Subject: Bag palletizing robot for our rental fleet

Hello,

We rent bagging lines to feed, seed and cement packers, and need a bag palletizing robot arm on its own stand, with a gripper for sacks. We'd take 300 a year. Each goes to a new site every season, runs three shifts in dust, and is driven by people who have known it for a day.

The flange must carry 140 kg, gripper included, at a reach of 2,850 mm. Bags weigh up to 50 kg and are 600 to 900 mm long, about 400 wide and 150 to 220 thick. They arrive lengthwise on roller tables with a pitch of 100 mm and gaps of 40 mm, open below. Some tables slope by up to 8°. Pallets of 1,200 x 1,000 mm stand with their centres 1.7 m from the robot's turning axis, in any direction round it. Stacks reach 1.8 m, pallet included. We need 500 bags an hour.

The stand bolts to a concrete floor, within 1.4 x 1.8 m. Stand, arm and gripper together must stay under 2,000 kg for our trucks. Sites give 400 V three-phase and 6 bar air; the controller stands apart. Our other grippers need a tool flange to ISO 9409-1-125-6-M10.

Nothing may drop when power or air fails. Sooner or later someone will run the arm into the end of its turn at full speed. One fitter must then get it working within an hour, without a crane. The same goes for a torn hose at the gripper.

Price matters, but so does a lost shift: we want a solid middle-class machine. We assume you have the usual machine builder's means: machining, sheet-metal, welding, paint and assembly shops, and outside foundries, forges, moulders, gear cutters, electronics houses and catalogue suppliers.

Regards,
Fleet purchasing

## Design

**From the stack to the shoulder's height**

The jaws swing outward to let a bag go, so they must open above the bags that already lie beside it, at the stack's full 1.8 m. As they open, the gripper's lowest edge dips to 821 mm below the wrist's tilt axis, so with 20 mm to spare the wrist must rise to 2.64 m. The bag then drops 0.2 to 0.3 m. The farthest bag centres lie about 2.1 m from the turning axis.

I put the shoulder 240 mm ahead of that axis and 720 above the base. Links of 1,150 and 1,510 mm, the second raised by 150, stretch to 2,611 mm from the shoulder. With the base on the floor, the top corner would ask √(1.86² + 1.92²) = 2.67 m, which is out of reach. On a stand of 850 mm it asks 2.15 m.

**Keeping moment away from the shoulder**

Two rods that hold the flange level would save a motor, but they can't follow a table that slopes by 8°. So the wrist gets a tilt servo with 10° each way, and the robot has five axes.

A motor at the elbow would be the simple way to move the forearm. Its moment, about 2,800 N m at full load, would then pass down the lower arm into J2. A crank of 400 mm and a rod carry it to a motor on the turret instead. J2 is left with about 270 kg at the elbow, 270 × 9.81 × 1.15 = 3,050 N m, and some 1,250 for arm and rod: 4,300 in all, by estimated masses. A 30 N m motor through 185:1 at 80% gives 4,440, and the reducer is rated at 4,410. That is tight. A counterweight that took it all on a 0.5 m lever would weigh 4,300 / (9.81 × 0.5) = 880 kg and break the mass limit; 100 kg would relieve only 490 N m, and J1 would have to swing them. The thin margin stays open until the first arm is weighed. J3 uses the same motor and reducer.

It also decides the forearm's metal. A tube 120 mm across with an 11 mm wall weighs about 13 kg in aluminium and 33 in iron, and those 20 kg would add 230 N m to J2. Forearm and elbow housing are therefore cast in A356. At 2 g, payload and wrist (about 180 kg) bend the tube most between 330 and 480 mm from the elbow, with roughly 40 MPa. Two pads with M8 holes notch that stretch; its fatigue strength at 500 bags an hour is still to be worked out.

**A whole turn that still has an end**

Pallets may stand anywhere, so J1 needs 360°. A stop pin of 60 mm and a fixed 40 mm block, at a radius of 350, would cost 2 × asin(50/350) = 16°. I let the block slide: the pin pushes a pawl 62 mm to either side before lugs on the base catch it.

At full reach I estimate 2,245 kg m² about the waist. At 140°/s that is ½ × 2,245 × 2.44² = 6.7 kJ. The pin is soft S355 and takes this by bending. At this thickness it yields at 335 MPa, so its plastic moment is 335 × 60³ / 6 = 12.1 kN m, and it bends by 32° at most. It weighs under 7 kg, hangs on one set screw and comes out downward in front of the base. J2 and J3 meet polyurethane buffers.

The cables pass through the waist in a lined pipe of 90 mm bore. Between the loop under the base and the grommet in the turret they have 520 mm of straight run. At a stop they twist by 182° / 0.52 m = 350° a metre; I specify cables and hose for 360. The loop hangs in a pan under the stand's top plate and gives the length that the twist draws in.

**Two drives through one forearm**

Motors on the wrist would be short to connect, but would hang among the bags and put 15 × 9.81 × 1.51 = 222 N m on J3. They sit behind the elbow. J4 drives through a 50 mm tube, and J5 through a 15 mm shaft inside it.

A bag held 200 mm off centre, taken at the full 140 kg, asks 275 N m of J4, which is rated at 780. A full-speed swing at full reach adds 140 × 2.44² × 2.85 = 2,380 N outward, some 0.5 m below the tilt axis: 1,190 N m. J4's peak torque must be shown to cover both, or such swings be slowed. J5 has 1,200 N m at its peak. Its first gears run at 14.7 m/s and get an oil bath; the wrist runs in grease.

**Lifting sacks off rollers**

Suction cups leak on dusty woven sacks, and side clamps squeeze a soft bag out of shape. Fingers go under it, through the gaps between the rollers. That fixes their pitch at 100 mm; 16 mm rods leave 12 on each side. A 600 mm bag rests on six fingers a side. Half the bag at 2 g and half the 965 N of the press's two cylinders give about 162 N each; even at the tip that bends the rod with 73 MPa.

A pressing plate holds the bag down from above. An 80 mm cylinder gives 3,010 N on a 116 mm lever that stands nearly square to it, or about 340 N m, to keep a jaw shut. A full-speed swing throws a 50 kg bag outward with 50 × 2.44² × 2.85 = 850 N, and asks about 290 N m of the jaw by estimate. The valves stay where they are without power, and a check valve holds the air. But trapped air leaks, and 340 over an estimated 290 is a thin hold on a 50 kg bag. So each jaw cylinder has an end lock, a spring-closed bolt that catches the piston at its shut end and that only the opening air draws. It is rated at 5,000 N and holds 5,000 × 0.114 = 570 N m, about twice the 290. The two locks add about 1 kg.

**Castings, plate and bar**

At 300 a year, sand casting suits the large links: cores make them hollow, and main walls of 11 to 16 mm with a degree or more of draft are easy to pour. Apart from forearm and elbow they are ductile iron, with bearing and reducer seats machined afterwards. The stand is sawn S235 box tube, welded, with its top plate milled flat after welding. The wrist's covers, pins and sleeves are turned, flat pieces laser-cut, and spur gears hobbed from 42CrMo4, their teeth hardened and their seats ground. Motors, reducers, bevel gears, bearings and pneumatics are bought.

**Building and mending**

Base, waist reducer and turret go onto the stand as one unit. Lower arm and crank are lifted between the turret's cheeks, and both shoulder reducers slide in from outside. Elbow, rod and forearm follow. The two wrist shafts are built on a bench and slide in as one cartridge; the wrist goes over their front end. Harness and gripper come last.

The hose and cable from forearm to gripper form a separate loop. It uncouples at a plate on the forearm's hump and at the rotary union, so the arm stays shut.

**Check against the brief**

The model that follows has nothing yet for tables that slope across the arm, and the answer on them holds up its release.

- Payload: not shown yet. The gripper's 86 kg and a 50 kg bag make 136 of 140. J2 holds 4,300 of 4,400 N m, the thinnest margin in the machine. Both rest on estimates; weigh the first arm and gripper, and if they are over, lighten them or enlarge J2's drive.
- Reach: met by 1 mm, 240 + 2,611 = 2,851. For this the controller lets arm and forearm open to 150.5°, short of their stop at 152°; at 150° they would stretch to 2,609 and miss by 1 mm.
- Any direction: met, 360°. A pallet may lie either way, as the stand's two rear corners reach 1.07 m from the axis, under 1.7 − 0.6 = 1.1 m. Floor beams 120 mm longer would reach 1.18 m, and a pallet there would have to lie with its long side toward the robot. The short beams load the anchors more. In a crash J2's buffer, at 130 kN on a 215 mm lever, puts 28 kN m into the stand, and J3 at its peak 11 more. If one rear anchor took it all, 1.71 m from the opposite front corner, it would be pulled with 39 / 1.71 = 23 kN. Every site's anchors must hold 25 kN each.
- Bags: met. There are 470 mm between the finger bars, and the press reaches bags from 130 to 250 thick. The fingers dip between the rollers up to 400 mm from the table's middle, so its side frames must lie wider or lower; to be checked at each site.
- Slope of 8°: met at table height with 10°, but only for tables that slope toward or away from the robot; a slope across the arm is missed. Can sloping tables always run toward the turning axis? Otherwise the bags must be lifted from a level, driven roller section at the slope's end. A sixth axis is out: J2's last 100 N m carry 100 / (9.81 × 1.15) = 9 kg at the elbow, less than J4's reducer alone. With the forearm at its highest, the flange tilts only one way from level.
- Stack: met, 2.15 of 2.61 m at the far top corner.
- 500 bags an hour: to be tested. Two 90° swings at 1.2 s, four vertical moves at 0.6 and 1.2 for the jaws make 6 s, or 600 an hour. With the pallet opposite the table it is 7.3 s, or just under 500. There the controller starts each swing 0.1 s before the lift ends: 7.3 − 2 × 0.1 = 7.1 s, or 507. The stand's front must face the table, or J1's end sends some swings the long way round.
- Floor: met, 1,250 x 1,406 mm over the anchor lugs and beam caps, within 1,400 x 1,800.
- Mass: met, about 1,600 of 2,000 kg by estimate.
- Flange and 6 bar: met, with six M10 on 125 mm and the jaws' 3,010 N. 400 V: open, as the controller must still be chosen for it.
- Power or air failure: met by estimate. Brakes hold the arm (40 × 185 = 7,400 N m at J2), the check valve holds the jaws at first, and the end locks hold them with 570 over 290 N m when the air has leaked. Leakage over hours is to be tested.
- One-hour repairs: to be tested, above all with a badly bent pin.
- Dust: every gear room has seals; to be tested over a season.
- Price: not costed.
- Three shifts: not shown; reducer and bearing lives are to be worked out, J2's first.
- Drivers after one day: no answer yet; the controls must still be designed and tried.

Other weak spots are mine too. The harness works at 350 of its 360° a metre, and goes beyond them when a stop pin bends: J1 then runs on by about 13°, to 195 / 0.52 = 375. The turret pipe must grow by 30 mm, or the harness be specified for 380. The heaviest places of base and turret may keep small shrinkage voids; the foundry must chill or feed them. Some faced casting rims and sawn ends rely on the fitter's file.

design.py (build123d, millimetres) builds the pieces and their assembly, and ends with product, the parts list, where each made piece names the folder of its shop programs. Part 1 of 7:

FILE: design.py
"""Five-axis bag palletizing robot, 140 kg at 2850 mm, with its stand and finger gripper."""

import math
from functools import cache
from typing import NamedTuple

from build123d import *


FRONT, REAR, LEFT, RIGHT, UP, DOWN = (1, 0, 0), (-1, 0, 0), (0, 1, 0), (0, -1, 0), (0, 0, 1), (0, 0, -1)
CENTRE = ((0, 0),)


def at_angle(radius, angle):
    return radius * math.cos(math.radians(angle)), radius * math.sin(math.radians(angle))


def bolt_circle(d, count, start=0):
    return tuple(at_angle(d / 2, start + 360 * k / count) for k in range(count))


def post_circle(d, per_post, step):
    """Holes in three groups, one on each post of a reducer's carrier."""
    return tuple(at_angle(d / 2, post + step * (k - (per_post - 1) / 2)) for post in (0, 120, 240) for k in range(per_post))


def corners(x, y):
    return (x, y), (-x, y), (-x, -y), (x, -y)


def shifted(points, by):
    return tuple((x + by[0], y + by[1]) for x, y in points)


def flipped(points):
    """A hole pattern as the mating face sees it."""
    return tuple((x, -y) for x, y in points)


# ---- Axes and pose
STAND_HEIGHT, STAND_TURN = 850, 10
SHOULDER_FORWARD, SHOULDER_HEIGHT = 240, 720
ARM_LENGTH, CRANK_LENGTH, ROD_SIDE = 1150, 400, 90
FOREARM_LENGTH, FOREARM_RISE, FLANGE_DROP = 1510, 150, 215
LEAN, DIP, GRIPPER_TURN = 20, 27, -18

# ---- Shop standards
DRAFT = 1.5
PLAY, SEAT, BOND = 0.04, 0.012, 0.02  # off a spigot that slides in; on a bearing's ground k5 seat; in a keyed hub
HOUSED, CUP = 0.02, 0.06  # off the housing of a ball or needle bearing (N6), and of a tapered roller bearing's cup (R7)
SLIP = 0.01  # on the housing of a small, fast bearing (H6): only its inner ring is pressed, which takes 0.01 of its C3 clearance
SLIDE = 0.02  # off the ground seat of a cone that slides on and is set by shims (g6)
EDGE_BREAK = 0.5  # on cut edges that a hand meets
# A round dowel places a link and a diamond pin clocks it: lands of 2 on a head of 7.97 take up 0.06 in the holes' distance
LINK_DOWEL, DIAMOND_HEAD, DIAMOND_LAND, DIAMOND_WAIST = (8, 24), 7.97, 2, 6.4
DIAMOND_SHANK = 8.02  # 8 p6, tight in the H7 hole
CORNER_GLAND = 1.4  # a chamfer of so many cords squeezes an O-ring by 18% and is 80% full
GROOVE_WIDTH, GROOVE_DEPTH = 4, 2.3  # squeezes a cord of 3 by 23% and is 77% full
RADIAL_WIDTH, RADIAL_DEPTH = 2.65, 1.6  # in a bore, squeezes a cord of 2 by 20% and is 74% full
GASKET, GASKET_FITTED = 2, 1.7
SHIM = 2  # a pack of DIN 988 rings, picked in steps of 0.05
GAUGE, GAUGE_DEPTH = 10, 6  # at its mastering angle, a gauge pin passes through reamed holes in both links of each axis
PITCH = {3: 0.5, 4: 0.7, 5: 0.8, 6: 1, 8: 1.25, 10: 1.5, 12: 1.75, 16: 2, 20: 2.5, 24: 3}
CLEAR = {3: 3.4, 4: 4.5, 5: 5.5, 6: 6.6, 8: 9, 10: 11, 12: 13.5, 16: 17.5, 20: 22}
HEAD = {3: (5.5, 2.5), 4: (7, 3), 5: (8.5, 4), 6: (10, 5), 8: (13, 6), 10: (16, 8), 12: (18, 10), 16: (24, 14), 20: (30, 17)}  # ISO 4762: across, key
KEY = {15: (5, 5, 3), 20: (6, 6, 3.5), 24: (8, 7, 4), 32: (6, 6, 3.5), 35: (10, 8, 5)}  # DIN 6885 by shaft: width, height, depth in the shaft


def tight(d):
    """A ground shaft that is pressed into its hole: a thousandth over."""
    return d + min(round(d / 1000, 2), 0.1)


def easy(d):
    """A milled seat that a bought unit's spigot slides into."""
    return round(d + (0.2 if d > 200 else 0.1), 1)


class Motor(NamedTuple):
    square: float
    flange: float  # thickness
    round_flange: float  # diameter, or 0 for a square one
    spigot: float
    screw: int
    circle: float
    shaft: float
    shaft_length: float
    draw_bolt: int
    body: float  # flange face to cap
    length: float
    kg: float
    plugs: tuple  # diameters of the power plug and the encoder plug

    @property
    def holes(self):
        return bolt_circle(self.circle, 4, 45)

    @property
    def keyway(self):
        """Where its pinion's keyway runs, from the undercut to the mouth: 1.5 diameters at most."""
        start = KEYWAY_RELIEF - self.shaft_length
        return start, start + math.floor(1.5 * self.shaft)


class Reducer(NamedTuple):
    """Two-stage cycloidal reducer; z runs from its output face to its input side."""

    case: tuple  # (diameter, up to z), from CASE_START
    race: float  # outside of the main bearings
    carrier: float
    bore: float
    sun: float
    crank_circle: float
    length: float
    case_screw: int
    case_holes: tuple
    head_seat: float  # z of counterbores from the output side, or 0 for a through-bolted unit
    carrier_screw: int
    carrier_holes: tuple
    ratio: float
    kg: float
    hollow: tuple = ()  # of a hollow input gear: bore, flange, z of the flange's face, screw, holes

    @property
    def back(self):
        return 0.8 * self.length


class Ring(NamedTuple):
    bore: float
    d: float
    width: float


class Cord(NamedTuple):
    """An O-ring."""

    bore: float
    cord: float

    @property
    def lead(self):
        return CORNER_GLAND * self.cord


class Circlip(NamedTuple):
    d: float  # of the shaft or bore
    groove: float
    thick: float
    back: float  # radial width
    lug: float

    @property
    def width(self):
        return self.thick + 0.1


class Buffer(NamedTuple):
    d: float
    height: float
    stud: int
    stud_length: float


class Spur(NamedTuple):
    module: float
    teeth: int
    start: float
    end: float

    @property
    def tip(self):
        return self.module * (self.teeth + 2)


class Bevel(NamedTuple):
    teeth: int
    mate: int
    face: float
    back: float  # mounting distance
    hub: float
    bore: float
    module: float = 2


def centres(a, b):
    return a.module * (a.teeth + b.teeth) / 2


MAIN_MOTOR = Motor(174, 18, 236, 114.3, 12, 200, 35, 79, 10, 225, 285, 32, (42, 20))
WRIST_MOTOR = Motor(130, 14, 0, 110, 8, 145, 24, 55, 8, 165, 210, 7.5, (25, 20))
CASE_START, SPIGOT = 8, 5
PLUG_THREAD, PLUG_RISE, PLUG_TAIL = 8, 32, 42  # each plug's coupling ring screws onto its socket
WAIST = Reducer(((520, 102), (460, 110)), 430, 380, 140, 160, 268, 110, 12, bolt_circle(490, 20, 7), 50, 16, post_circle(320, 4, 16), 37.34, 135,
                (120, 196, 119, 8, bolt_circle(176, 6)))
SHOULDER = Reducer(((310, 65), (370, 95), (310, 116)), 290, 260, 58, 56, 156, 120, 12, bolt_circle(342, 16, 11.25), 0, 16, post_circle(224, 4, 14), 185, 62)
TILT = Reducer(((160, 40), (190, 58)), 150, 136, 28, 26, 78, 70, 8, bolt_circle(175, 12, 15), 0, 8, post_circle(120, 3, 16), 57, 9.3)
SWIVEL = Reducer(((222, 68),), 182, 160, 56, 70, 112, 68, 6, bolt_circle(206, 12, 15), 39, 10, post_circle(104, 2, 30), 19, 14,
                 (44, 84, 74, 5, bolt_circle(72, 6)))
ELBOW_BEARING, ELBOW_SEAL = Ring(65, 100, 23), Ring(80, 100, 10)  # 32013
ROD_BEARING, ROD_SEAL = Ring(50, 80, 20), Ring(62, 80, 7)  # 32010
CENTRE_BEARING, TUBE_BEARING = Ring(55, 100, 21), Ring(35, 72, 17)  # 6211; 6207 at the rear and QJ207 at the front
GEAR_BEARING, WAIST_SEAL = Ring(130, 165, 18), Ring(110, 140, 12)  # 6826
NOSE_BEARING, COVER_BEARING, CROSS_SEAL = Ring(17, 35, 10), Ring(15, 35, 11), Ring(20, 32, 7)  # 6003, 6202
INPUT_BEARING, TAIL_BEARING, THIN_BEARING, LOCATING_BEARING = Ring(20, 42, 12), Ring(15, 32, 9), Ring(50, 65, 7), Ring(15, 35, 15.9)  # 6004, 6002, 6810, 3202
BEARING_FLOAT = 0.5  # beside a ring that doesn't locate its shaft
MITRE_SHIM, PINION_SHIM, BEVEL_SHIM, PLAY_SHIM, SLEEVE_SHIM = (Ring(*size, SHIM) for size in ((15, 21), (32, 45), (20, 28), (25, 35), (56, 72)))
MITRE_WASHER, MITRE_SCREW, BEVEL_WASHER, BEVEL_SCREW = Ring(5.5, 18, 2), (5, 12), Ring(8.4, 23, 4), (8, 16)  # they clamp each gear on its shims
END_GAP = 1  # between a shaft's end and its washer
UPPER_BEARING, LOWER_BEARING, PIPE_SEAL = Ring(20, 47, 14), Ring(25, 47, 12), Ring(40, 52, 7)  # 6204, 6005
PINION_BEARING, SHAFT_BEARING, NEEDLE_BEARING = Ring(55, 90, 18), Ring(15, 35, 11), Ring(15.04, 21, 16)  # 6011, 6202, HK1516
TUBE_SEAL, SHAFT_SEAL, NOSE_SEAL = Ring(45, 62, 8), Ring(15, 26, 7), Ring(24, 32, 7)
SHAFT_CLIP, BORE_CLIP = Circlip(15, 14.3, 1, 2.2, 3.6), Circlip(35, 37, 1.5, 3.4, 5.4)  # DIN 471, DIN 472
SLEEVE_CORD, STEADY_CORD = Cord(68.5, 2), Cord(41.5, 2)  # in radial grooves
MAIN_MOTOR_CORD, WRIST_MOTOR_CORD, WAIST_CORD, COVER_CORD = Cord(114, 2), Cord(109.5, 2), Cord(459.5, 3), Cord(309.5, 3)  # in chamfers
BASE_CORD, HUB_CORD, TILT_CORD, FLANGE_CORD = Cord(280, 3), Cord(246, 3), Cord(156, 3), Cord(70, 3)  # in face grooves
BACKLASH = 0.08  # in modules, off each tooth

# ---- Stand
STAND_WIDTH, TOP_PLATE = 890, 22  # the plate is milled flat after welding
LEG, LEG_WALL, RAIL, RAIL_WALL = 120, 6, 80, 5
BEAM_WIDTH, BEAM_HEIGHT, BEAM_WALL, BEAM_REAR, BEAM_FRONT = 200, 100, 5, -930, 470  # the rear corners stay within 1100 of the axis, where a pallet may begin
TUBE_CORNER, CAP_SHEET, LOW_RAIL = 10, 3, 155
LUG_SIZE, LUG_PLATE, LUG_HOLE = 100, 20, 22  # for M20 anchors that hold 25 kN each
LUGS = ((-830, 1), (-270, -1), (350, 1))  # x, and outside or inside the beam
LEG_AT = (STAND_WIDTH - LEG) / 2
LEG_LENGTH = STAND_HEIGHT - TOP_PLATE - BEAM_HEIGHT
RAIL_LENGTH = STAND_WIDTH - 2 * LEG
BEAM_AT = (RAIL_LENGTH + BEAM_WIDTH) / 2
REGULATOR_HEIGHT, REGULATOR_HOLES = 590, ((0, -22), (0, 22))
HATCH, HATCH_HOLES = Ring(400, 460, 2), bolt_circle(432, 8, 22.5)  # under the top plate; it reaches the waist's screws and cables
PAN_MOUTH, PAN_FLOOR, PAN_DEPTH, PAN_BEND = 392, 330, 125, 10  # the hatch is a pan behind the top rails, in which the harness hangs its loop
WEEP_HOLE = 6  # lets condensate out of the base

# ---- Base
FOOT, FOOT_CORNER, FOOT_HEIGHT = 700, 110, 32
BASE_BODY, BASE_CORNER, BASE_HEIGHT, BASE_SLOPE, BASE_WALL, BASE_CEILING = 584, 64, 155, 9, 16, 135
BOX_REAR, BOX_LENGTH, BOX_WIDTH, BOX_HEIGHT, BOX_DRAFT, BOX_MOUTH = -520, 400, 330, 160, 2, (264, 126)
BOX_SILL, BOX_SILL_TO = 18, -400  # the box's floor, which reaches well onto the stand
BASE_SEAT, BASE_BOSS = 163, 420
SPOT_FACE = 2
BASE_BOLTS = corners(210, 320) + corners(320, 210)
BASE_DOWELS = ((0, 322), (0, -322))
JACK_HOLES = corners(105, 322)  # M10
PLATE_SIZE, PLATE_SHEET, PLATE_HEIGHT = (304, 146), 4, 75
PLATE_HOLES = corners(141, 65) + corners(47, 65)
SOCKETS, SOCKET_CUTS = ((-56, -34), (-80, 29)), ((112, 35), (65, 35))  # housings 24B for power and 10B for signals
SOCKET_LEVERS = 57  # across the locking levers
SOCKET_HOLES = corners(65, 16), corners(41.5, 16)
BATTERY_AT, BATTERY_HOLES, BATTERY_LEAD = (74, 29), ((-52, 0), (52, 0)), 10
PANEL_SCREWS, PANEL_FLANGE = shifted(SOCKET_HOLES[0], SOCKETS[0]) + shifted(SOCKET_HOLES[1], SOCKETS[1]) + shifted(BATTERY_HOLES, BATTERY_AT), 5
AIR_INLET, EARTH_AT, EARTH_LUG = (-2, 32), (-24, -2), (18, 1.5)
BASE_EARTH_AT, BASE_CLAMPS, BASE_CLAMP_SEAT = (-150, 0), ((-290, 30), (-290, -30)), 157  # under the ceiling
BOARD_AT, BOARD_SIZE, BOARD_HOLES, BOARD_THICK, STANDOFF = (72, -25), (104, 56), corners(45, 23), 1.6, 8
ENCODER_HEADERS, CONTROL_HEADER, BATTERY_HEADER = tuple((x, 10) for x in range(-38, 39, 19)), (-18, -17), (28, -17)
PIPE_D, PIPE_BORE, LINER_BORE, LINER_END = WAIST_SEAL.bore, 100, 90, 6
LOOP_X, LOOP_Z, LOOP_BEND = -156, -35, 80  # from its clamps the harness bends down at x, and below z turns up onto the axis
WAIST_OUTLET = (at_angle(68, 45), at_angle(295, 45))  # old grease leaves J1 under its reducer, and a hose leads it to a plug outside

# ---- Ranges and stops. Each stop is met a little beyond the controller's limit
WAIST_RANGE, LEAN_RANGE, DIP_RANGE, SPREAD_STOPS, OVERRUN = 180, (-55, 100), (-20, 120), (28, 152), 2  # spread: between arm and forearm, which the controller keeps at 30 to 150.5
# J1 brings 6.7 kJ at full speed, reach and load. The soft stop pin takes them by bending 23 to 30 degrees, at 100 to 130 kN, and is then renewed.
STOP_PIN, STOP_RADIUS, STOP_BOSS, STOP_BOSS_Z, STOP_SCREW = 60, 350, 130, (80, 205), (12, 30)
STOP_GROOVE, STOP_GROOVE_WIDTH, STOP_GROOVE_Z = 54, 12.5, 175  # for the set screw's point, high in the boss, where the pin hardly bends
PAWL_WIDTH, PAWL_HEIGHT, PAWL_ENDS, PAWL_FLOOR = 40, 50, (-428, -264), 164
PAWL_TRAVEL = round(at_angle(STOP_RADIUS, OVERRUN)[1] + (STOP_PIN + PAWL_WIDTH) / 2)  # the pawl slides aside, so that J1 has a whole turn
PAWL_LANE = PAWL_TRAVEL + PAWL_WIDTH / 2
PAWL_PAD, PAWL_PAD_X, PAWL_PAD_TOP = (190, 288), -340, 167
PAWL_DOWEL, PAWL_DOWEL_X, PAWL_BUSH = (20, 200), -402, Ring(20.1, 28, PAWL_WIDTH)
PAWL_LUGS = ((-273, (38, 46)), (PAWL_DOWEL_X, (50, 56)))  # x and size; the pin passes between them
# J2 brings 2.3 kJ with its rotor and the load's fall, and J3 1.9; a shoulder buffer takes about 2.4 at half its height, with 130 kN.
ARM_BUFFER, SHOULDER_BUFFER, LEDGE = Buffer(50, 25, 10, 16), Buffer(100, 80, 12, 20), (108, 60)
HORN_ANGLE, HORN_LEVER, HORN_TIP, HORN_Y, HORN_FOOT = 63, 215, 260, -121, (174, 55)  # on the lower arm's hub, for the rear buffer
CRANK_ANVIL, CRANK_ANVIL_AT, CRANK_ANVIL_HALF, CRANK_RIB = 96, (-210, 122), 70, 24
ARM_ANVIL, ARM_ANVIL_THICK = (200, -121, -158), 26
ARM_FLANKS = ((at_angle(HORN_LEVER, HORN_ANGLE)[0], HORN_Y, at_angle(HORN_LEVER, HORN_ANGLE)[1], HORN_ANGLE), (*ARM_ANVIL, 180))  # where a link meets a buffer: x, y, z, slope
CRANK_FLANKS = tuple((CRANK_ANVIL_AT[0], CRANK_ANVIL_AT[1] + 4, side * CRANK_ANVIL_HALF, 90 - 90 * side) for side in (-1, 1))
WAIST_GAUGE, SHOULDER_GAUGE, TILT_GAUGE, SWIVEL_GAUGE, GAUGE_EAR = 296, 196, 110, 136, 24  # radii of the gauge holes
TILT_GAUGE_ANGLE = 196  # the yoke's ear stands between the wrist's screws

# ---- Turret; z = 0 is its underside
TURRET_SEAT = BASE_SEAT + WAIST.case[0][1]
SHOULDER_Z = SHOULDER_HEIGHT - TURRET_SEAT
LIP, LIP_HEIGHT, DRUM, DRUM_HEIGHT, TURRET_WALL, TURRET_FLOOR = 564, 40, 550, 190, 16, 70
GEAR_ROOM, GEAR_ROOM_HEIGHT, PIPE_BOSS, PIPE_BOSS_TOP, WAIST_SEAL_Z = 440, 50, 205, 92, 74
CHEEK_RADIUS, CHEEK_INSIDE, CHEEK_WEB, CHEEK_OUTSIDE, CHEEK_RIM = 216, 185, 228, 252, 269  # the reducer's flange stands 1 proud of the rim
CHEEK_FOOT = ((24, 230), (-30, 150), (-30, 14), (175, 14), (285, 62), (365, 205))
HUB_SEAT = 175  # the shoulder reducers' output faces, to each side
COVER_THICK, COVER_RECESS, COVER_HEAD_SEAT, COVER_PORTS = 54, 23, 30, bolt_circle(276, 2, 90)
WAIST_PINION, WAIST_GEAR = Spur(3, 22, -182, -142), Spur(3, 98, 0, 26)
WAIST_MOTOR_ANGLE, WAIST_MOTOR_Z, MOTOR_BOSS, MOTOR_WELL, PINION_SEAT_Z = 232, 195, 248, 170, 52
WAIST_MOTOR_AT = at_angle(centres(WAIST_PINION, WAIST_GEAR), WAIST_MOTOR_ANGLE)
WAIST_GEAR_Z, WAIST_GEAR_RECESS = 14, 3
GREASE_PORTS = (at_angle(170, 20), at_angle(170, 110), at_angle(170, 160), at_angle(170, 345))  # M10
LIFTING_HOLES = ((110, 215), (290, 195), (250, 120))  # M10 in both cheeks
CABLE_PORTS, CABLE_PORT_D, CHEEK_CABLES = {-1: (175, 200), 1: (215, 170)}, 50, ((-7, 0, 14), (11, 0, 7))  # place and diameter of each cable in the grommet
CHIMNEY, CHIMNEY_TOP, CHIMNEY_BORE = 150, 150, 100  # over the cable pipe
TURRET_PIPE, TURRET_PIPE_SEAT = Ring(LINER_BORE, 104, 100), 30  # it stands in the chimney, and lengthens the stretch in which the harness twists
TURRET_PIPE_X = 10  # ahead of the axis, out of the way of the rod's head while J3's buffer gives
WAIST_GROMMET, WAIST_GROMMET_Z = (TURRET_PIPE.bore, 30), CHIMNEY_TOP + TURRET_PIPE.width  # it shuts the base and grips the harness
ARM_LINES = tuple((*at, d) for at, d in zip(shifted(bolt_circle(32, 6), (14, 0)), (10, 10, 7, 7, 9, 12)))
MOTOR_LINES = (((-26, -8, 14), (-26, 9, 7)), ((-6, -31, 14), (11, -33, 7)), ((-6, 31, 14), (11, 33, 7)))  # power and encoder of J1, J2 and J3
WAIST_LINES = sum(MOTOR_LINES, ARM_LINES)
BASE_LANES = ((1, 5), (1, 0), (0, 4), (0, 1), (1, 1), (1, 4), (0, 3), (0, 2), (1, 2), (1, 3), (0, 0), (0, 5))  # each line's clamp and lane, so that none crosses another in the loop
TUB_DRAIN, TUB_DRAIN_ANGLES = 20, (120, 150)
FRONT_BEAM, FRONT_BEAM_AT, CORBEL_FOOT = (70, 40), (300, 170), (290, 84)  # they stiffen the front wall for the stop pin and a buffer
FILLER_ANGLE, FILLER_Z, FILLER_SEAT, FILLER_THREAD = 268, 105, (50, 4), (24, 1.5)

# ---- Lower arm; x runs from shoulder to elbow, z to the rear. Rows: x, y from, y to, z from, z to, corner radius
ARM_ROWS = (
    (0, -170, 38, -146, 100, 30),
    (150, -172, 45, -158, 70, 30),
    (300, -174, 70, -155, 58, 30),
    (550, -180, 125, -140, 66, 30),
    (800, -185, 180, -135, 72, 30),
    (950, -185, 185, -124, 76, 28),
    (ARM_LENGTH, -184, 184, -92, 86, 24),
)
ARM_RIB = ((410, -58, -28, -20, 60, 8), (550, -52, -4, -20, 71, 14), (800, -30, 26, -20, 77, 16), (870, -28, 28, -20, 78, 16))
ARM_WALL, ARM_HUB, ARM_HUB_LEFT = 12, 310, 45
FORK_START, FORK_INSIDE, FORK_OUTSIDE, FORK_EYE = 850, 136, 190, 196
WINDOW_AT, WINDOW_SIZE, WINDOW_PAD, WINDOW_Z = (285, -55), (150, 64), (196, 112), 70
WINDOW_HOLES, CLAMP_HOLES, CLAMP_REACH = corners(80, 44), ((-45, 0), (45, 0)), 58
HUB_SLOT = (-68, -12)  # lets the harness reach the shoulder's axis over the whole swing
CROTCH_PORT, CROTCH_CLAMP, CLAMP_PAD = (130, 90), (800, -10, 75), 18
ELBOW_PIN_FLANGE, ELBOW_PIN_HOLES = (166, 16), bolt_circle(132, 6)
ELBOW_SHIM = 0.5  # picked for 0.1 of preload

# ---- Crank and rod
CRANK_ROWS = ((-CRANK_LENGTH, 58, 122, -58, 58, 15), (-270, 57, 126, -52, 52, 18), (-180, 78, 152, -64, 64, 22), (-115, 120, 168, -84, 84, 20), (0, 124, 172, -122, 122, 20))
CRANK_POCKET = ((-322, 78, 190, -34, 34, 14), (-250, 79, 190, -36, 36, 14), (-195, 94, 190, -43, 43, 14), (-156, 116, 190, -52, 52, 14))
CRANK_HUB, CRANK_HUB_FROM, CRANK_BOSS, CRANK_BOSS_FROM = 296, 122, 104, 52
CRANK_DRAINS = tuple((x, z) for x in (-300, -240, -180) for z in (-16, 16))  # in the pocket's floor
SLOPED_DRAINS, DRAIN_SPOT, DRAIN_SEAT = CRANK_DRAINS[-2:], 12, 97  # spot-faced, as the floor rises toward the hub
EYE, EYE_HALF = 130, 36
ROD_ROWS = (  # y is to the rear, z along the pins
    (0, -42, 50, -72, 72, 16),
    (70, -8, 84, -70, 70, 18),
    (150, 40, 118, -48, 48, 20),
    (240, 68, 138, -32, 32, 20),
    (400, 76, 142, -28, 28, 20),
    (800, 80, 146, -28, 28, 20),
    (930, 78, 148, -33, 33, 20),
    (1020, 50, 132, -54, 54, 20),
    (1090, -4, 94, -70, 70, 18),
    (ARM_LENGTH, -42, 50, -72, 72, 16),
)
ROD_HEAD, ROD_INSIDE, ROD_OUTSIDE = 124, 40, 78
ROD_PIN_FLANGE, ROD_PIN_HOLES, ROD_PIN_HEADS = (106, 12), bolt_circle(84, 4, 45), 4

# ---- Elbow housing; x runs along the forearm from the elbow
ELBOW_REAR, ELBOW_FRONT, ELBOW_WALL, ELBOW_END_WALL = -140, 90, 13, 24
ELBOW_ROWS = ((ELBOW_REAR, -127, 128, -82, 284, 30, 70), (-50, -126, 126, -86, 280, 36, 62), (30, -118, 120, -82, 268, 52, 32), (ELBOW_FRONT, -106, 108, -62, 254, 72, 4))
TAIL_ROWS = ((-CRANK_LENGTH, 58, 122, -58, 58, 15), (-290, 52, 125, -58, 60, 18), (-215, -10, 125, -68, 62, 24), (-150, -108, 124, -78, 63, 30), (-100, -119, 121, -80, 63, 32))
ELBOW_HUB, ELBOW_HALF = 150, 131
ELBOW_CAP = (90, 8)  # shuts each bearing off from the cable room
BEARING_WALL, GEARBOX_FLOOR = (-70, -42), (60, 74)
TUBE_FLOAT = 2  # the wrist locates the drive tube; its rear and middle bearings slide so far each way
UNDER_PORT, ELBOW_CLAMP_Z = (-32, 0, 296, 66), 6  # x, y, length, width; the clamp is at the elbow's axis, so the harness only bends
HARNESS_THROAT, HARNESS_THROAT_Z, HARNESS_LIP = 70, -50, 11  # a rounded arch in the front wall, for the harness with the arm folded
TOP_PORT, TOP_PORT_DEPTH, TOP_CABLES = (12, 42, 268), 18, ((6, 0, 10), (-6, 0, 10), (17, 0, 7), (-17, 0, 7))
GUARD_BOSS, GUARD_BOSS_TO, GUARD_FROM = 82, -18, -37
MOTOR_PLATE, MOTOR_PLATE_HEADS, MOTOR_FACE_FROM = 20, 12, 76
MOTOR_PLATE_OUTLINE = ((-133, -84), (-133, 60), (0, 128), (133, 128), (133, -84))
MOTOR_PLATE_HOLES = ((-76, 62), (-20, 76), (102, -22), (102, -64), (62, -64))  # y and z from the forearm's axis
MOTOR_PLATE_PORTS, OIL_DRAIN = ((28, -28), (-12, 57)), (-93, 123, 81)  # oil level and filler; the drain is in the left wall
MOTOR_PLATE_DOWELS = ((-48, 66), (82, -43))
TILT_PINION, TILT_GEAR = Spur(2, 34, -84, -66), Spur(2, 56, 12, 25)
SWIVEL_PINION, SWIVEL_GEAR = Spur(2, 29, -48, -30), Spur(2, 39, 19, 35)  # up to 14.7 m/s, so this room holds oil
KEYWAY_RELIEF = 8  # the undercut at a blind keyway's end is so long, and so much wider than its bore
TILT_MOTOR_ANGLE, SWIVEL_MOTOR_ANGLE = 43, 194
TILT_MOTOR_AT = at_angle(centres(TILT_PINION, TILT_GEAR), TILT_MOTOR_ANGLE)
SWIVEL_MOTOR_AT = at_angle(centres(SWIVEL_PINION, SWIVEL_GEAR), SWIVEL_MOTOR_ANGLE)
MOTOR_SCREWS = shifted(WRIST_MOTOR.holes, TILT_MOTOR_AT) + shifted(WRIST_MOTOR.holes[:2], SWIVEL_MOTOR_AT)
THROUGH_SCREWS = shifted(WRIST_MOTOR.holes[2:], SWIVEL_MOTOR_AT)  # they go on into the housing, and close the plate's lower edge
RETAINER, RETAINER_HOLES = Ring(64, 108, 3), bolt_circle(94, 4, 2)

# ---- Forearm; its axis is x
FOREARM_END, FOREARM_WALL, FOREARM_END_WALL = 1336, 11, 30
FOREARM_ROWS = (
    (ELBOW_FRONT + 5, -69, 69, -69, 69, 65),
    (330, -63, 63, -63, 63, 59),
    (480, -60, 60, -60, 60, 56),
    (900, -58, 58, -58, 58, 54),
    (1010, -58, 58, -60, 68, 52),
    (1130, -62, 62, -63, 110, 46),
    (1240, -69, 69, -69, 140, 32),
    (FOREARM_END, -72, 72, -72, 126, 26),
)
ROOT_CORE_ROW, ROOT_BORE = (ELBOW_FRONT + 5, -60, 60, -60, 60, 56), 96  # the wall thickens to 19 toward the root
ROOT_FLANGE, ROOT_FILLET, ROOT_NECK, ROOT_CIRCLE = (200, 38), 8, 155, 176
ROOT_HOLES, ROOT_DOWELS = bolt_circle(ROOT_CIRCLE, 12, 15), bolt_circle(ROOT_CIRCLE, 2)
ROOT_WASHER = Ring(10.5, 20, 2)  # ISO 7089, 300 HV: 32 kN a screw press the casting with 146 MPa, and J3's peak pulls with 19 kN
FOREARM_PADS, FOREARM_PAD = (320, 460), (40, 78)
WRIST_HOLES, WRIST_DOWELS = corners(52, 52), bolt_circle(116, 2)
COUPLING_Z, COUPLING_PLATE, COUPLING_HOLES = 97, (96, 40), ((-40, 0), (40, 0))  # on the hump; here the wrist's loop of hose and cable comes off
AIR_COUPLING, TOOL_COUPLING, COUPLING_PORT, BULKHEAD = (17, 0), (-17, 0), 30, 16
DRIVE_TUBE, DRIVE_TUBE_WALL, DRIVE_SHAFT, GUARD, GUARD_WALL = 50, 2.5, 15, 60, 2  # tube and shaft are ground g6
DRIVE_TUBE_BORE = DRIVE_TUBE - 2 * DRIVE_TUBE_WALL
# The tube runs at 1900 rpm and the shaft at 3600. They bend together, and on the middle bearing would whirl at 7500 or more.
SHAFT_STEADIES, SHAFT_STEADY, STEADY_GROOVES = (280, 650, 1020), Ring(30, DRIVE_TUBE_BORE - 0.4, 16), (-4.5, 4.5)
HOSE_RADIUS, HOSE_PASS, HOSE_TWIST = 38, 42, 0.15  # air hose and tool cable wind round the guard, in degrees a millimetre
STUB_SEAT, STUB_SEAT_LENGTH, STUB_LAND, STUB_COLLAR, STUB_PLUG = 32, 24, 20, 4, (45.5, 40)
STUB_LENGTH = STUB_SEAT_LENGTH + TUBE_BEARING.width + STUB_LAND + STUB_COLLAR
STUB_SEAL_Z, STUB_BEARING_Z = 70, 81
STUB_KEY, MITRE_KEY, SWIVEL_KEY, BEVEL_KEY = 20, 12, 28, 14

# ---- Wrist; the origin is where the tilt axis meets the flange's axis
WRIST_REAR, WRIST_FLANGE = FOREARM_END - FOREARM_LENGTH, 18
WRIST_FLANGE_ROWS = ((WRIST_REAR, -72, 72, -72, 72, 26), (WRIST_REAR + WRIST_FLANGE, -71, 71, -71, 71, 25))
WRIST_SEAT, WRIST_SEATS = 80, corners(73.5, 73.5)  # faced for the screws' heads
NECK_ROWS = ((WRIST_REAR + 10, -49, 49, -50, 66, 44), (-110, -47, 48, -48, 62, 36), (-60, -44, 48, -48, 54, 34), (-24, -43, 46, -45, 47, 30), (0, -38, 40, -33, 33, 24))
NOSE, NOSE_RIGHT, NOSE_DRUM, NOSE_DRUM_FROM, TILT_SEAT = 76, -44, 148, 10, 48
MITRE, TILT_BEVEL_PINION, TILT_BEVEL = Bevel(16, 16, 9, 32, 24, 15, 2.5), Bevel(32, 48, 14, 58, 44, STUB_SEAT), Bevel(48, 32, 14, 46, 40, 20)
MITRE_FRONT, BEVEL_FRONT, BEVEL_RIM = 16, 26, 6
MITRE_END, MITRE_SHOULDER, BEVEL_END = MITRE_FRONT + END_GAP, MITRE.back + SHIM, BEVEL_FRONT + END_GAP
MITRE_MIDDLE, BEVEL_MIDDLE = (MITRE_END + MITRE.back) / 2, (BEVEL_END + TILT_BEVEL.back) / 2
PINION_SHOULDER = TILT_BEVEL_PINION.back + SHIM
TUBE_ENDS = (BEARING_WALL[0] + TUBE_FLOAT - STUB_SEAT_LENGTH, FOREARM_LENGTH - PINION_SHOULDER + STUB_SEAT_LENGTH)
STUB_CLIP_Z = STUB_BEARING_Z + LOCATING_BEARING.width + SHIM
SWIVEL_GEAR_X = TUBE_ENDS[0] - 2
SHAFT_ENDS = (SWIVEL_GEAR_X - SWIVEL_GEAR.end - 4, FOREARM_LENGTH - MITRE_END)
DRIVE_TUBE_LENGTH, DRIVE_SHAFT_LENGTH = TUBE_ENDS[1] - TUBE_ENDS[0] - 2 * STUB_LENGTH, SHAFT_ENDS[1] - SHAFT_ENDS[0]
SWIVEL_KEY_Z, MITRE_KEY_Z = SWIVEL_GEAR_X - SWIVEL_GEAR.end / 2 - SHAFT_ENDS[0], DRIVE_SHAFT_LENGTH + MITRE_END - MITRE_MIDDLE
CLIP_PLAY = SHAFT_CLIP.width - SHAFT_CLIP.thick
SHAFT_CLIPS = (  # from the rear: the face that a circlip holds, the side on which it lies, and the play that no shim takes out
    (SWIVEL_GEAR_X - SWIVEL_GEAR.end, -1, CLIP_PLAY), (SWIVEL_GEAR_X, 1, CLIP_PLAY),
    *((x + side * SHAFT_BEARING.width / 2, side, CLIP_PLAY) for x in SHAFT_STEADIES for side in (-1, 1)),
    (TUBE_ENDS[1] - STUB_CLIP_Z, -1, 0), (TUBE_ENDS[1] - STUB_BEARING_Z, 1, 0), (FOREARM_LENGTH - MITRE_SHOULDER, -1, 0),
)
SHAFT_GROOVES = tuple(x + side * (SHAFT_CLIP.thick + play - SHAFT_CLIP.width / 2) - SHAFT_ENDS[0] for x, side, play in SHAFT_CLIPS)
PINION_WAY, SLEEVE_FLANGE = 68.5, (88, 4)  # the bevel pinion passes its bearing's shoulder
SLEEVE_LENGTH, SLEEVE_GROOVE, GUARD_SEAT = -WRIST_REAR - PINION_SHOULDER - TUBE_BEARING.width - SHIM, 80, 30
SLEEVE_SEAL_Z = SLEEVE_LENGTH - TUBE_SEAL.width - 3
MIDDLE_HOUSING, GUARD_SOCKET, GUARD_LIP = Ring(58, 70, 16), 15, 4  # the web that the set screws bear on; each half of the guard sits in a socket
GUARD_GAP = GUARD_LIP + THIN_BEARING.width + MIDDLE_HOUSING.width
GUARD_LENGTH = (FOREARM_END + GUARD_SEAT - GUARD_FROM - GUARD_GAP) / 2
MIDDLE_X = GUARD_FROM + GUARD_LENGTH + GUARD_LIP
MIDDLE_SCREW, MIDDLE_SCREW_X, MIDDLE_SCREW_ANGLES = (8, 25), MIDDLE_X + THIN_BEARING.width + MIDDLE_HOUSING.width / 2, (30, 150, 270)
NOSE_SEAL_DEPTH, WALL_SEAL_DEPTH = NOSE_BEARING.width + 0.5 + NOSE_SEAL.width, TUBE_BEARING.width + 2 * TUBE_FLOAT + 1 + TUBE_SEAL.width
SWIVEL_SEAT, TOOL_FLANGE, TOOL_FACE = -122, 184, 160
TOOL_FLANGE_THICK = FLANGE_DROP + SWIVEL_SEAT - SWIVEL.length
UPRIGHT_PINION, FLANGE_GEAR = Spur(1.5, 28, 102, 119), Spur(1.5, 76, 0, 15)  # like the mitre gears they run in grease, at under 8 m/s
FLANGE_GEAR_Z, FLANGE_GEAR_RECESS, FLANGE_GEAR_HEADS, FLANGE_GEAR_SHOULDER = -118, 2, 10, 16
UPRIGHT_Y, UPPER_SEAT, LOWER_SEAT = -centres(UPRIGHT_PINION, FLANGE_GEAR), MITRE_SHOULDER, 86
SLEEVE_SCREW_Z, YOKE_PORTS, TILT_PORTS = -66, ((50, -22), (-50, -22)), ((0, 58),)  # every gear room has a plug to fill it and one to let air and old grease out
UPRIGHT_SLEEVE = Ring(UPPER_BEARING.d - 7, UPPER_BEARING.d - 0.1, LOWER_SEAT - UPPER_SEAT - UPPER_BEARING.width)
SUPPORT_RING = Ring(37, UPPER_BEARING.d, 2.5)  # DIN 988; it backs the 6204, as the shoulder that the mitre gear passes is no higher than the ring's corner
SLEEVE_SCREW, SLEEVE_SCREW_TIP = (8, 10), 2  # ISO 4027, with a cone point of 90
SLEEVE_HOLE, SLEEVE_SINK, SLEEVE_DRAW = 3, 7, 0.4  # the countersink lies below the screw, so that the point draws the sleeve up
SLEEVE_SCREW_TOP = (UPRIGHT_SLEEVE.d - SLEEVE_SINK + SLEEVE_SCREW_TIP) / 2 + SLEEVE_DRAW + SLEEVE_SCREW[1]
BARREL, BARREL_TOP, BARREL_RIM, BARREL_SKIRT = 236, -82, -98, 8
YOKE_RING, YOKE_RING_FROM, YOKE_LEG, YOKE_HEAD, YOKE_HEAD_FROM, YOKE_HEAD_TO = 200, 56, 64, 84, -46, -112
YOKE_RING_TO = TILT_SEAT + TILT.case[0][1]
MITRE_ROOM, MITRE_COVER, MITRE_COVER_HOLES, MITRE_COVER_HEADS = 48, (79, 22), bolt_circle(63, 4, 45), 15
TILT_COVER_THICK, TILT_COVER_FLANGE, TILT_COVER_BOSS = 19, 8, (50, 30)
WRIST_PIPE, WRIST_PIPE_Z, FLANGE_GEAR_ROOM = Ring(34, PIPE_SEAL.bore, 114), 12, 20.5
HOSE_TUBE, HOSE_BOSS, HOSE_TUBE_SLOT = Ring(26, 30, 134), (42, BARREL_TOP + 4), (6.1, 14)
TOOL_RECESS, TOOL_HOLES, TOOL_DOWEL = 80, bolt_circle(125, 6), (at_angle(62.5, 30),)  # ISO 9409-1-125-6-M10
GREASE_WAY, OUTLET_ANGLE, OUTLET_Z, OUTLET_SEAT, OUTLET_RISER = 9, 160, 16, 85, 28  # old grease leaves J5 under its reducer, through the flange

# ---- Gripper; z = 0 is the hand plate's top, x runs along the bag
HAND_PLATE, HAND_PLATE_SIZE = 15, (500, 330)
TOOL_SPACER = Ring(TOOL_RECESS, 150, 40)  # the gripper turns clear under the forearm over the whole of J4
CENTRING_RING, CENTRING_DEPTH = Ring(70, TOOL_RECESS, TOOL_SPACER.width + 15), 7.5
UNION, UNION_FLANGE, UNION_HOLES, UNION_STEM = Ring(46, 64, 80), (104, 6), bolt_circle(92, 4, 45), (44, 6)
UNION_AIR, UNION_PLUG = (0, 10), (0, -10)  # hose and cable are coupled with the union in the hand, and go up with it
FITTING, FITTING_THREAD, TOOL_PLUG, TOOL_PLUG_THREAD = Ring(12, 19, 24), (12, 8), Ring(9, 15, 32), 12
PROFILE, SLOT, SLOT_LIP, SCREW_PORT = 40, 8.2, 4, 6.8  # 40 series aluminium profile, slot 8
CROSS_BAR_X, FRAME_BEAM_Y, FRAME_LENGTH = 220, 135, 1000
FRAME_TOP = -HAND_PLATE - PROFILE
END_PLATE, END_PLATE_SIZE, END_WINDOW = 15, (580, 170), (105, -182)
JAW_Y, JAW_Z, JAW_SWING, JAW_SHAFT, JAW_SHAFT_ENDS = 220, -190, 54, 30, (-515, 565)
JAW_BEARING_HOLES, JAW_BEARING_FOOT = ((-42.5, 0), (42.5, 0)), 9  # KFL006
SWING_PLATE, SWING_X, SWING_HUB, SWING_ELBOW, CROSS_PIN = 20, (-400, 0, 400), 55, (62, -140), 10
LEVER_LENGTH, LEVER_X, LEVER_SHUT = 116, 550, 6  # with the jaw shut, the lever stands nearly square to its cylinder
FINGER_Y, FINGER_BAR, FINGER_BAR_TOP, FINGER_SOCKET = 35, (40, 30), -250, 16.5
FINGERS, FINGER_PITCH, FINGER_ROD, FINGER_BEND, FINGER_SHANK, FINGER_TINE = 14, 100, 16, 32, 58, 148
FINGER_CHAMFER, FINGER_SCREW_Z = 3, -12  # a cross screw clocks each finger and draws it against its socket's wall
FINGER_X = tuple(FINGER_PITCH * (k - (FINGERS - 1) / 2) for k in range(FINGERS))
FINGER_BAR_LENGTH = FINGER_PITCH * (FINGERS - 1) + 50
SWING_SCREW_Y = (-10, 10)
JAW_BORE, STROKE, PRESS_STROKE = 80, 100, 125  # the press reaches bags from 130 to 250 thick
ROD_EYE_BORE, ROD_EYE_WIDTH, PIVOT_THREAD, CYLINDER_PIVOT_Y = 20, 25, (16, 22), -260
LEVER_PIN = shifted([at_angle(LEVER_LENGTH, 90 + JAW_SWING - LEVER_SHUT)], (JAW_Y, JAW_Z))[0]
POST_LENGTH = LEVER_X + SWING_PLATE / 2 - FRAME_LENGTH / 2 - END_PLATE
PRESS_BODY, PRESS_WIDTH, PRESS_BODY_LENGTH, PRESS_TOP, PRESS_HOLES = 48, 112, PRESS_STROKE + 40, -55, corners(21, 62)
PRESS_GUIDES, PRESS_GUIDE, PRESS_MOUNT = ((0, -39), (0, 39)), 16, (30, 20)
PRESS_X = (FRAME_LENGTH - PRESS_BODY) / 2
PRESS_Z, PRESS_SIZE, PRESS_SHEET, PRESS_LIP, PRESS_BEND = -265, (990, 240), 4, 26, 6
PRESS_PORTS = (-22, -25 - PRESS_STROKE)
VALVE_X, VALVE_DEPTH, VALVE_HOLES = 135, 85, corners(32, 45)
VALVE_KNOBS = ((32, -20), (20, 24))  # diameter and y of the gauge and the bleed valve, which look through the hand plate


# ================================================================ Features
def facing(origin, normal, x_dir=None):
    """The plane of a face that looks along normal; its x is the piece's x, or y on a face that looks along x."""
    return Plane(origin, x_dir or (LEFT if abs(normal[0]) > 0.9 else FRONT), normal)


def revolved(outline, rounds=()):
    """A body about z from (diameter, z) corners; rounds: (index of a corner, radius)."""
    with BuildPart() as body:
        with BuildSketch(Plane.XZ) as half:
            with BuildLine():
                Polyline(*[(d / 2, z) for d, z in outline], close=True)
            make_face()
            for k, radius in rounds:
                fillet(half.vertices().sort_by_distance((outline[k][0] / 2, outline[k][1], 0))[0], radius)
        revolve(axis=Axis.Z)
    return body.part


def turned(start, outside, inside=(), lead=0.5):
    """A stepped body about z. Steps are (diameter, up to z); its outer corners and its mouths have lead-in chamfers."""
    def corners_of(steps):
        return [Vector(d / 2, z) for (d, to), since in zip(steps, [start, *(z for _, z in steps)]) for z in (since, to)]

    points = corners_of(outside) + corners_of(inside or [(0, outside[-1][1])])[::-1]
    outline, hidden = [], corners_of(inside)[1:-1]
    for before, corner, after in zip(points[-1:] + points, points, points[1:] + points[:1]):
        a, b = corner - before, after - corner
        size = min(lead, a.length / 3, b.length / 3)
        outline += [corner - a.normalized() * size, corner + b.normalized() * size] if corner.X and size > 0.2 and a.cross(b).Z > 0 and corner not in hidden else [corner]
    return revolved([(2 * p.X, p.Y) for p in outline])


def barrel(d, y0, y1, edge, x=0, z=0):
    """A cast hub about y with rounded rims."""
    return facing((x, 0, z), LEFT) * revolved([(0, y0), (d, y0), (d, y1), (0, y1)], [(1, edge), (2, edge)])


def blend(casting, shape, radius):
    """Adds a shape to the casting being built and rounds the crease between the two."""
    add(shape)
    fillet(casting.edges(Select.NEW), radius)


def break_edges(plate):
    """Chamfers the outline and the windows of the plate being built, on both sides."""
    faces = plate.faces().sort_by(Axis.Z)
    chamfer(faces[0].edges() + faces[-1].edges(), EDGE_BREAK)


def sink(face, outline, at):
    tool = revolved([(0, 0), *((d, -depth) for d, depth in outline)])
    add([face.location * Pos(x, y) * tool for x, y in at], mode=Mode.SUBTRACT)


def bore(face, *steps, at=CENTRE, lead=0):
    """Cuts flat-bottomed steps (diameter, depth) into a face of the piece being built; lead chamfers the mouth."""
    outline = [(d, z) for (d, depth), since in zip(steps, [lead, *(z for _, z in steps)]) for z in (since, depth)]
    sink(face, [(steps[0][0] + 2 * lead, 0)] * bool(lead) + outline + [(0, steps[-1][1])], at)

def gland(ring):
    """The groove for an O-ring, below z = 0."""
    middle = ring.bore + ring.cord
    return turned(-GROOVE_DEPTH, [(middle + GROOVE_WIDTH, 0)], [(middle - GROOVE_WIDTH, 0)], lead=0)


def ring_grooves(a, b, width, *middles):
    """Grooves about z between two diameters."""
    return [turned(z - width / 2, [(max(a, b), z + width / 2)], [(min(a, b), z + width / 2)], lead=0) for z in middles]


def radial_glands(d, *middles):
    """Grooves for O-rings that seal in a bore of d."""
    return ring_grooves(d, d - 2 * RADIAL_DEPTH, RADIAL_WIDTH, *middles)


def carrier_seat(floor, d, ring):
    """Cuts the recess that centres a reducer's carrier, with an O-ring groove in its floor."""
    bore(floor.offset(SPIGOT), (d, SPIGOT), lead=1)
    add(floor * gland(ring), mode=Mode.SUBTRACT)


def grease_port(seat, depth):
    """A spot face and an M10x1 hole in a curved wall."""
    bore(seat.offset(4), (16, 4), (10, 4 + depth))


def drill_point(d):
    return d / 2 * math.tan(math.radians(20))


def tap_drill(d):
    return round(d - PITCH[d] + (0.01 if d == 8 else -0.01), 1)


def tapped(face, d, depth, at=CENTRE):
    """Blind threads, drilled three pitches deeper."""
    core, drilled = tap_drill(d), depth + 3 * PITCH[d]
    sink(face, [(d, 0), (d, depth), (core, depth), (core, drilled), (0, drilled + drill_point(core))], at)


def reamed(face, d, depth, at=CENTRE):
    """Blind dowel holes, H7."""
    core, drilled = d - (0.5 if d > 13 else 0.2), depth + 2
    sink(face, [(d, 0), (d, depth), (core, depth), (core, drilled), (0, drilled + drill_point(core))], at)


def hub_keyway(d, z0, z1):
    width, height, depth = KEY[d]
    with Locations((0, 0, z0)):
        Box(d / 2 + height - depth + 0.3, width, z1 - z0, align=(Align.MIN, Align.CENTER, Align.MIN), mode=Mode.SUBTRACT)


def make_key(d, length):
    """A parallel key as it lies in a shaft about z, on its +x side."""
    width, height, depth = KEY[d]
    with BuildPart() as key:
        with BuildSketch(Plane.YZ.offset(d / 2 - depth)):
            SlotOverall(length, width, rotation=90)
        extrude(amount=height)
    return key.part


def cross_section(x, y0, y1, z0, z1, radius, fall=0):
    """A rounded outline across x, drafted both ways from the parting plane z = 0; its top falls toward y0."""
    up, down = (abs(z) * math.tan(math.radians(DRAFT)) for z in (z1, z0))
    points = [Vector(x, y, z) for y, z in ((y1, 0), (y1 - up, z1), (y0 + up, z1 - fall), (y0, 0), (y0 + down, z0), (y1 - down, z0), (y1, 0))]
    edges, last = [], points[0]
    for before, corner, after in zip(points, points[1:], points[2:] + points[:1]):
        if corner.Z == 0:
            edges, last = [*edges, Edge.make_line(last, corner)], corner
            continue
        a, b, r = (before - corner).normalized(), (after - corner).normalized(), min(radius, abs(corner.Z) - 4)
        half = math.radians(a.get_angle(b)) / 2
        start, end = (corner + way * (r / math.tan(half)) for way in (a, b))
        edges += [Edge.make_line(last, start), Edge.make_three_point_arc(start, corner + (a + b).normalized() * (r / math.sin(half) - r), end)]
        last = end
    return Face(Wire(edges))


def evenly(rows, step=60):
    """Rows at even steps, on curves through the given ones that never overshoot them."""
    rates = [[(v - u) / (b[0] - a[0]) for u, v in zip(a, b)] for a, b in zip(rows, rows[1:])]
    slopes = [rates[0], *([2 * p * q / (p + q) if p * q > 0 else 0 for p, q in zip(a, b)] for a, b in zip(rates, rates[1:])), rates[-1]]
    count = max(round((rows[-1][0] - rows[0][0]) / step), 2 * len(rows) - 3)
    for i in range(count + 1):
        x = rows[0][0] + (rows[-1][0] - rows[0][0]) * i / count
        k = max(j for j in range(len(rates)) if rows[j][0] <= x)
        h = rows[k + 1][0] - rows[k][0]
        t = (x - rows[k][0]) / h
        weights = (1 + 2 * t) * (1 - t) ** 2, t * t * (3 - 2 * t), t * (1 - t) ** 2 * h, t * t * (t - 1) * h
        yield [sum(w * v for w, v in zip(weights, column)) for column in zip(rows[k], rows[k + 1], slopes[k], slopes[k + 1])]


def sculpted(rows, wall=0):
    """A smooth body along x through rows; with wall, the room inside it."""
    with BuildPart() as body:
        loft([cross_section(x, y0 + wall, y1 - wall, z0 + wall, z1 - wall, max(r - wall, 6), *fall) for x, y0, y1, z0, z1, r, *fall in evenly(rows)])
    return body.part


def block(x, y, z, mode=Mode.ADD):
    """Adds, cuts or keeps the box between three pairs of coordinates."""
    with Locations((x[0], y[0], z[0])):
        Box(x[1] - x[0], y[1] - y[0], z[1] - z[0], align=Align.MIN, mode=mode)


def drafted(face, size, radius, height, angle, crown=0):
    """A rounded block that stands on a face and narrows by angle; crown rounds its top edge."""
    with BuildPart() as body:
        with BuildSketch(face):
            RectangleRounded(*size, radius)
        extrude(amount=height, taper=angle)
        if crown:
            fillet(body.faces().sort_by(Axis(face.origin, face.z_dir))[-1].edges(), crown)
    return body.part


def flank(module, teeth, count):
    """(radius, half the tooth's angle in degrees) along a 20 degree involute, from root to tip."""
    pitch, pressure = module * teeth / 2, math.radians(20)
    base, root, tip = pitch * math.cos(pressure), pitch - 1.25 * module, pitch + module
    at_base = (math.pi / 2 - BACKLASH) / teeth + math.tan(pressure) - pressure
    radii = [root + (tip - root) * k / (count - 1) for k in range(count)]
    rolls = [math.acos(min(base / r, 1)) for r in radii]
    return [(r, math.degrees(at_base - math.tan(a) + a)) for r, a in zip(radii, rolls)]


def cut_teeth(gear):
    """Cuts a spur gear's gaps into the blank being built; a tooth stands on +x."""
    side = [(r, 180 / gear.teeth - a) for r, a in flank(gear.module, gear.teeth, 7)]
    with BuildSketch() as gap:
        with BuildLine():
            left, right = (Spline(*[at_angle(r, way * a) for r, a in side]) for way in (1, -1))
            Line(left @ 0, right @ 0)
            Polyline(left @ 1, (gear.tip / 2 + gear.module, 0), right @ 1)
        make_face()
    gaps = [Pos(0, 0, gear.start - 0.5) * Rot(0, 0, 360 * (k + 0.5) / gear.teeth) * gap.face() for k in range(gear.teeth)]
    extrude(gaps, gear.end - gear.start + 1, dir=UP, mode=Mode.SUBTRACT)


# ================================================================ Castings: skin, cored room, machined features
FAR = (-2000, 2000)
PLATE_FACE = facing((BOX_REAR + PLATE_HEIGHT * math.tan(math.radians(BOX_DRAFT)), 0, PLATE_HEIGHT), (-at_angle(1, BOX_DRAFT)[0], 0, at_angle(1, BOX_DRAFT)[1]), RIGHT)
BASE_TOP, BOX_FLOOR = facing((0, 0, BASE_SEAT + SPIGOT), UP), facing((BOX_REAR + BOX_LENGTH / 2, 0, 0), UP)
PAWL_GUIDE = facing((PAWL_DOWEL_X, 0, PAWL_FLOOR + PAWL_HEIGHT / 2 + 0.2), LEFT)
BASE_EARTH = facing((*BASE_EARTH_AT, BASE_CEILING + SPOT_FACE), DOWN)


@cache
def base_skin():
    with BuildPart() as base:
        add(drafted(Plane.XY, (BASE_BODY, BASE_BODY), BASE_CORNER, BASE_HEIGHT, BASE_SLOPE, crown=16))
        blend(base, drafted(Plane.XY, (FOOT, FOOT), FOOT_CORNER, FOOT_HEIGHT, 3, crown=5), 12)
        blend(base, revolved([(0, BASE_CEILING), (BASE_BOSS + 24, BASE_CEILING), (BASE_BOSS, BASE_TOP.origin.Z), (0, BASE_TOP.origin.Z)]), 5)
        blend(base, drafted(BOX_FLOOR, (BOX_LENGTH, BOX_WIDTH), 14, BOX_HEIGHT, BOX_DRAFT, crown=7), 6)
        blend(base, drafted(facing((PAWL_PAD_X, 0, BOX_HEIGHT - 1), UP), PAWL_PAD, 14, PAWL_PAD_TOP - BOX_HEIGHT + 1, 10), 3)
        blend(base, Pos(*WAIST_OUTLET[1]) * revolved([(0, BASE_HEIGHT - 1), (34, BASE_HEIGHT - 1), (30, BASE_SEAT), (0, BASE_SEAT)]), 3)
        for x, size in PAWL_LUGS:
            blend(base, [drafted(facing((x, side * (PAWL_LANE - 3 + size[1] / 2), PAWL_FLOOR), UP), size, 6, PAWL_HEIGHT + 2, DRAFT) for side in (1, -1)], 4)
    return base.part


@cache
def base_room():
    """Hollow from below; the connector box has a floor, and opens to the rear."""
    with BuildPart() as room:
        add(drafted(Plane.XY, (BASE_BODY - 2 * BASE_WALL,) * 2, BASE_CORNER - BASE_WALL, BASE_CEILING, BASE_SLOPE, crown=12))
        add(drafted(BOX_FLOOR, (BOX_LENGTH - 2 * BASE_WALL, BOX_WIDTH - 2 * BASE_WALL), 16, BASE_CEILING, BOX_DRAFT, crown=8))
        add(drafted(facing((BOX_REAR, 0, 0), UP), (90, BOX_MOUTH[0]), 16, BOX_MOUTH[1], BOX_DRAFT, crown=8))
        add(drafted(BOX_FLOOR, (BOX_LENGTH, BOX_WIDTH), 14, BOX_SILL, BOX_DRAFT).split(facing((BOX_SILL_TO, 0, 0), REAR)), mode=Mode.SUBTRACT)
    return room.part
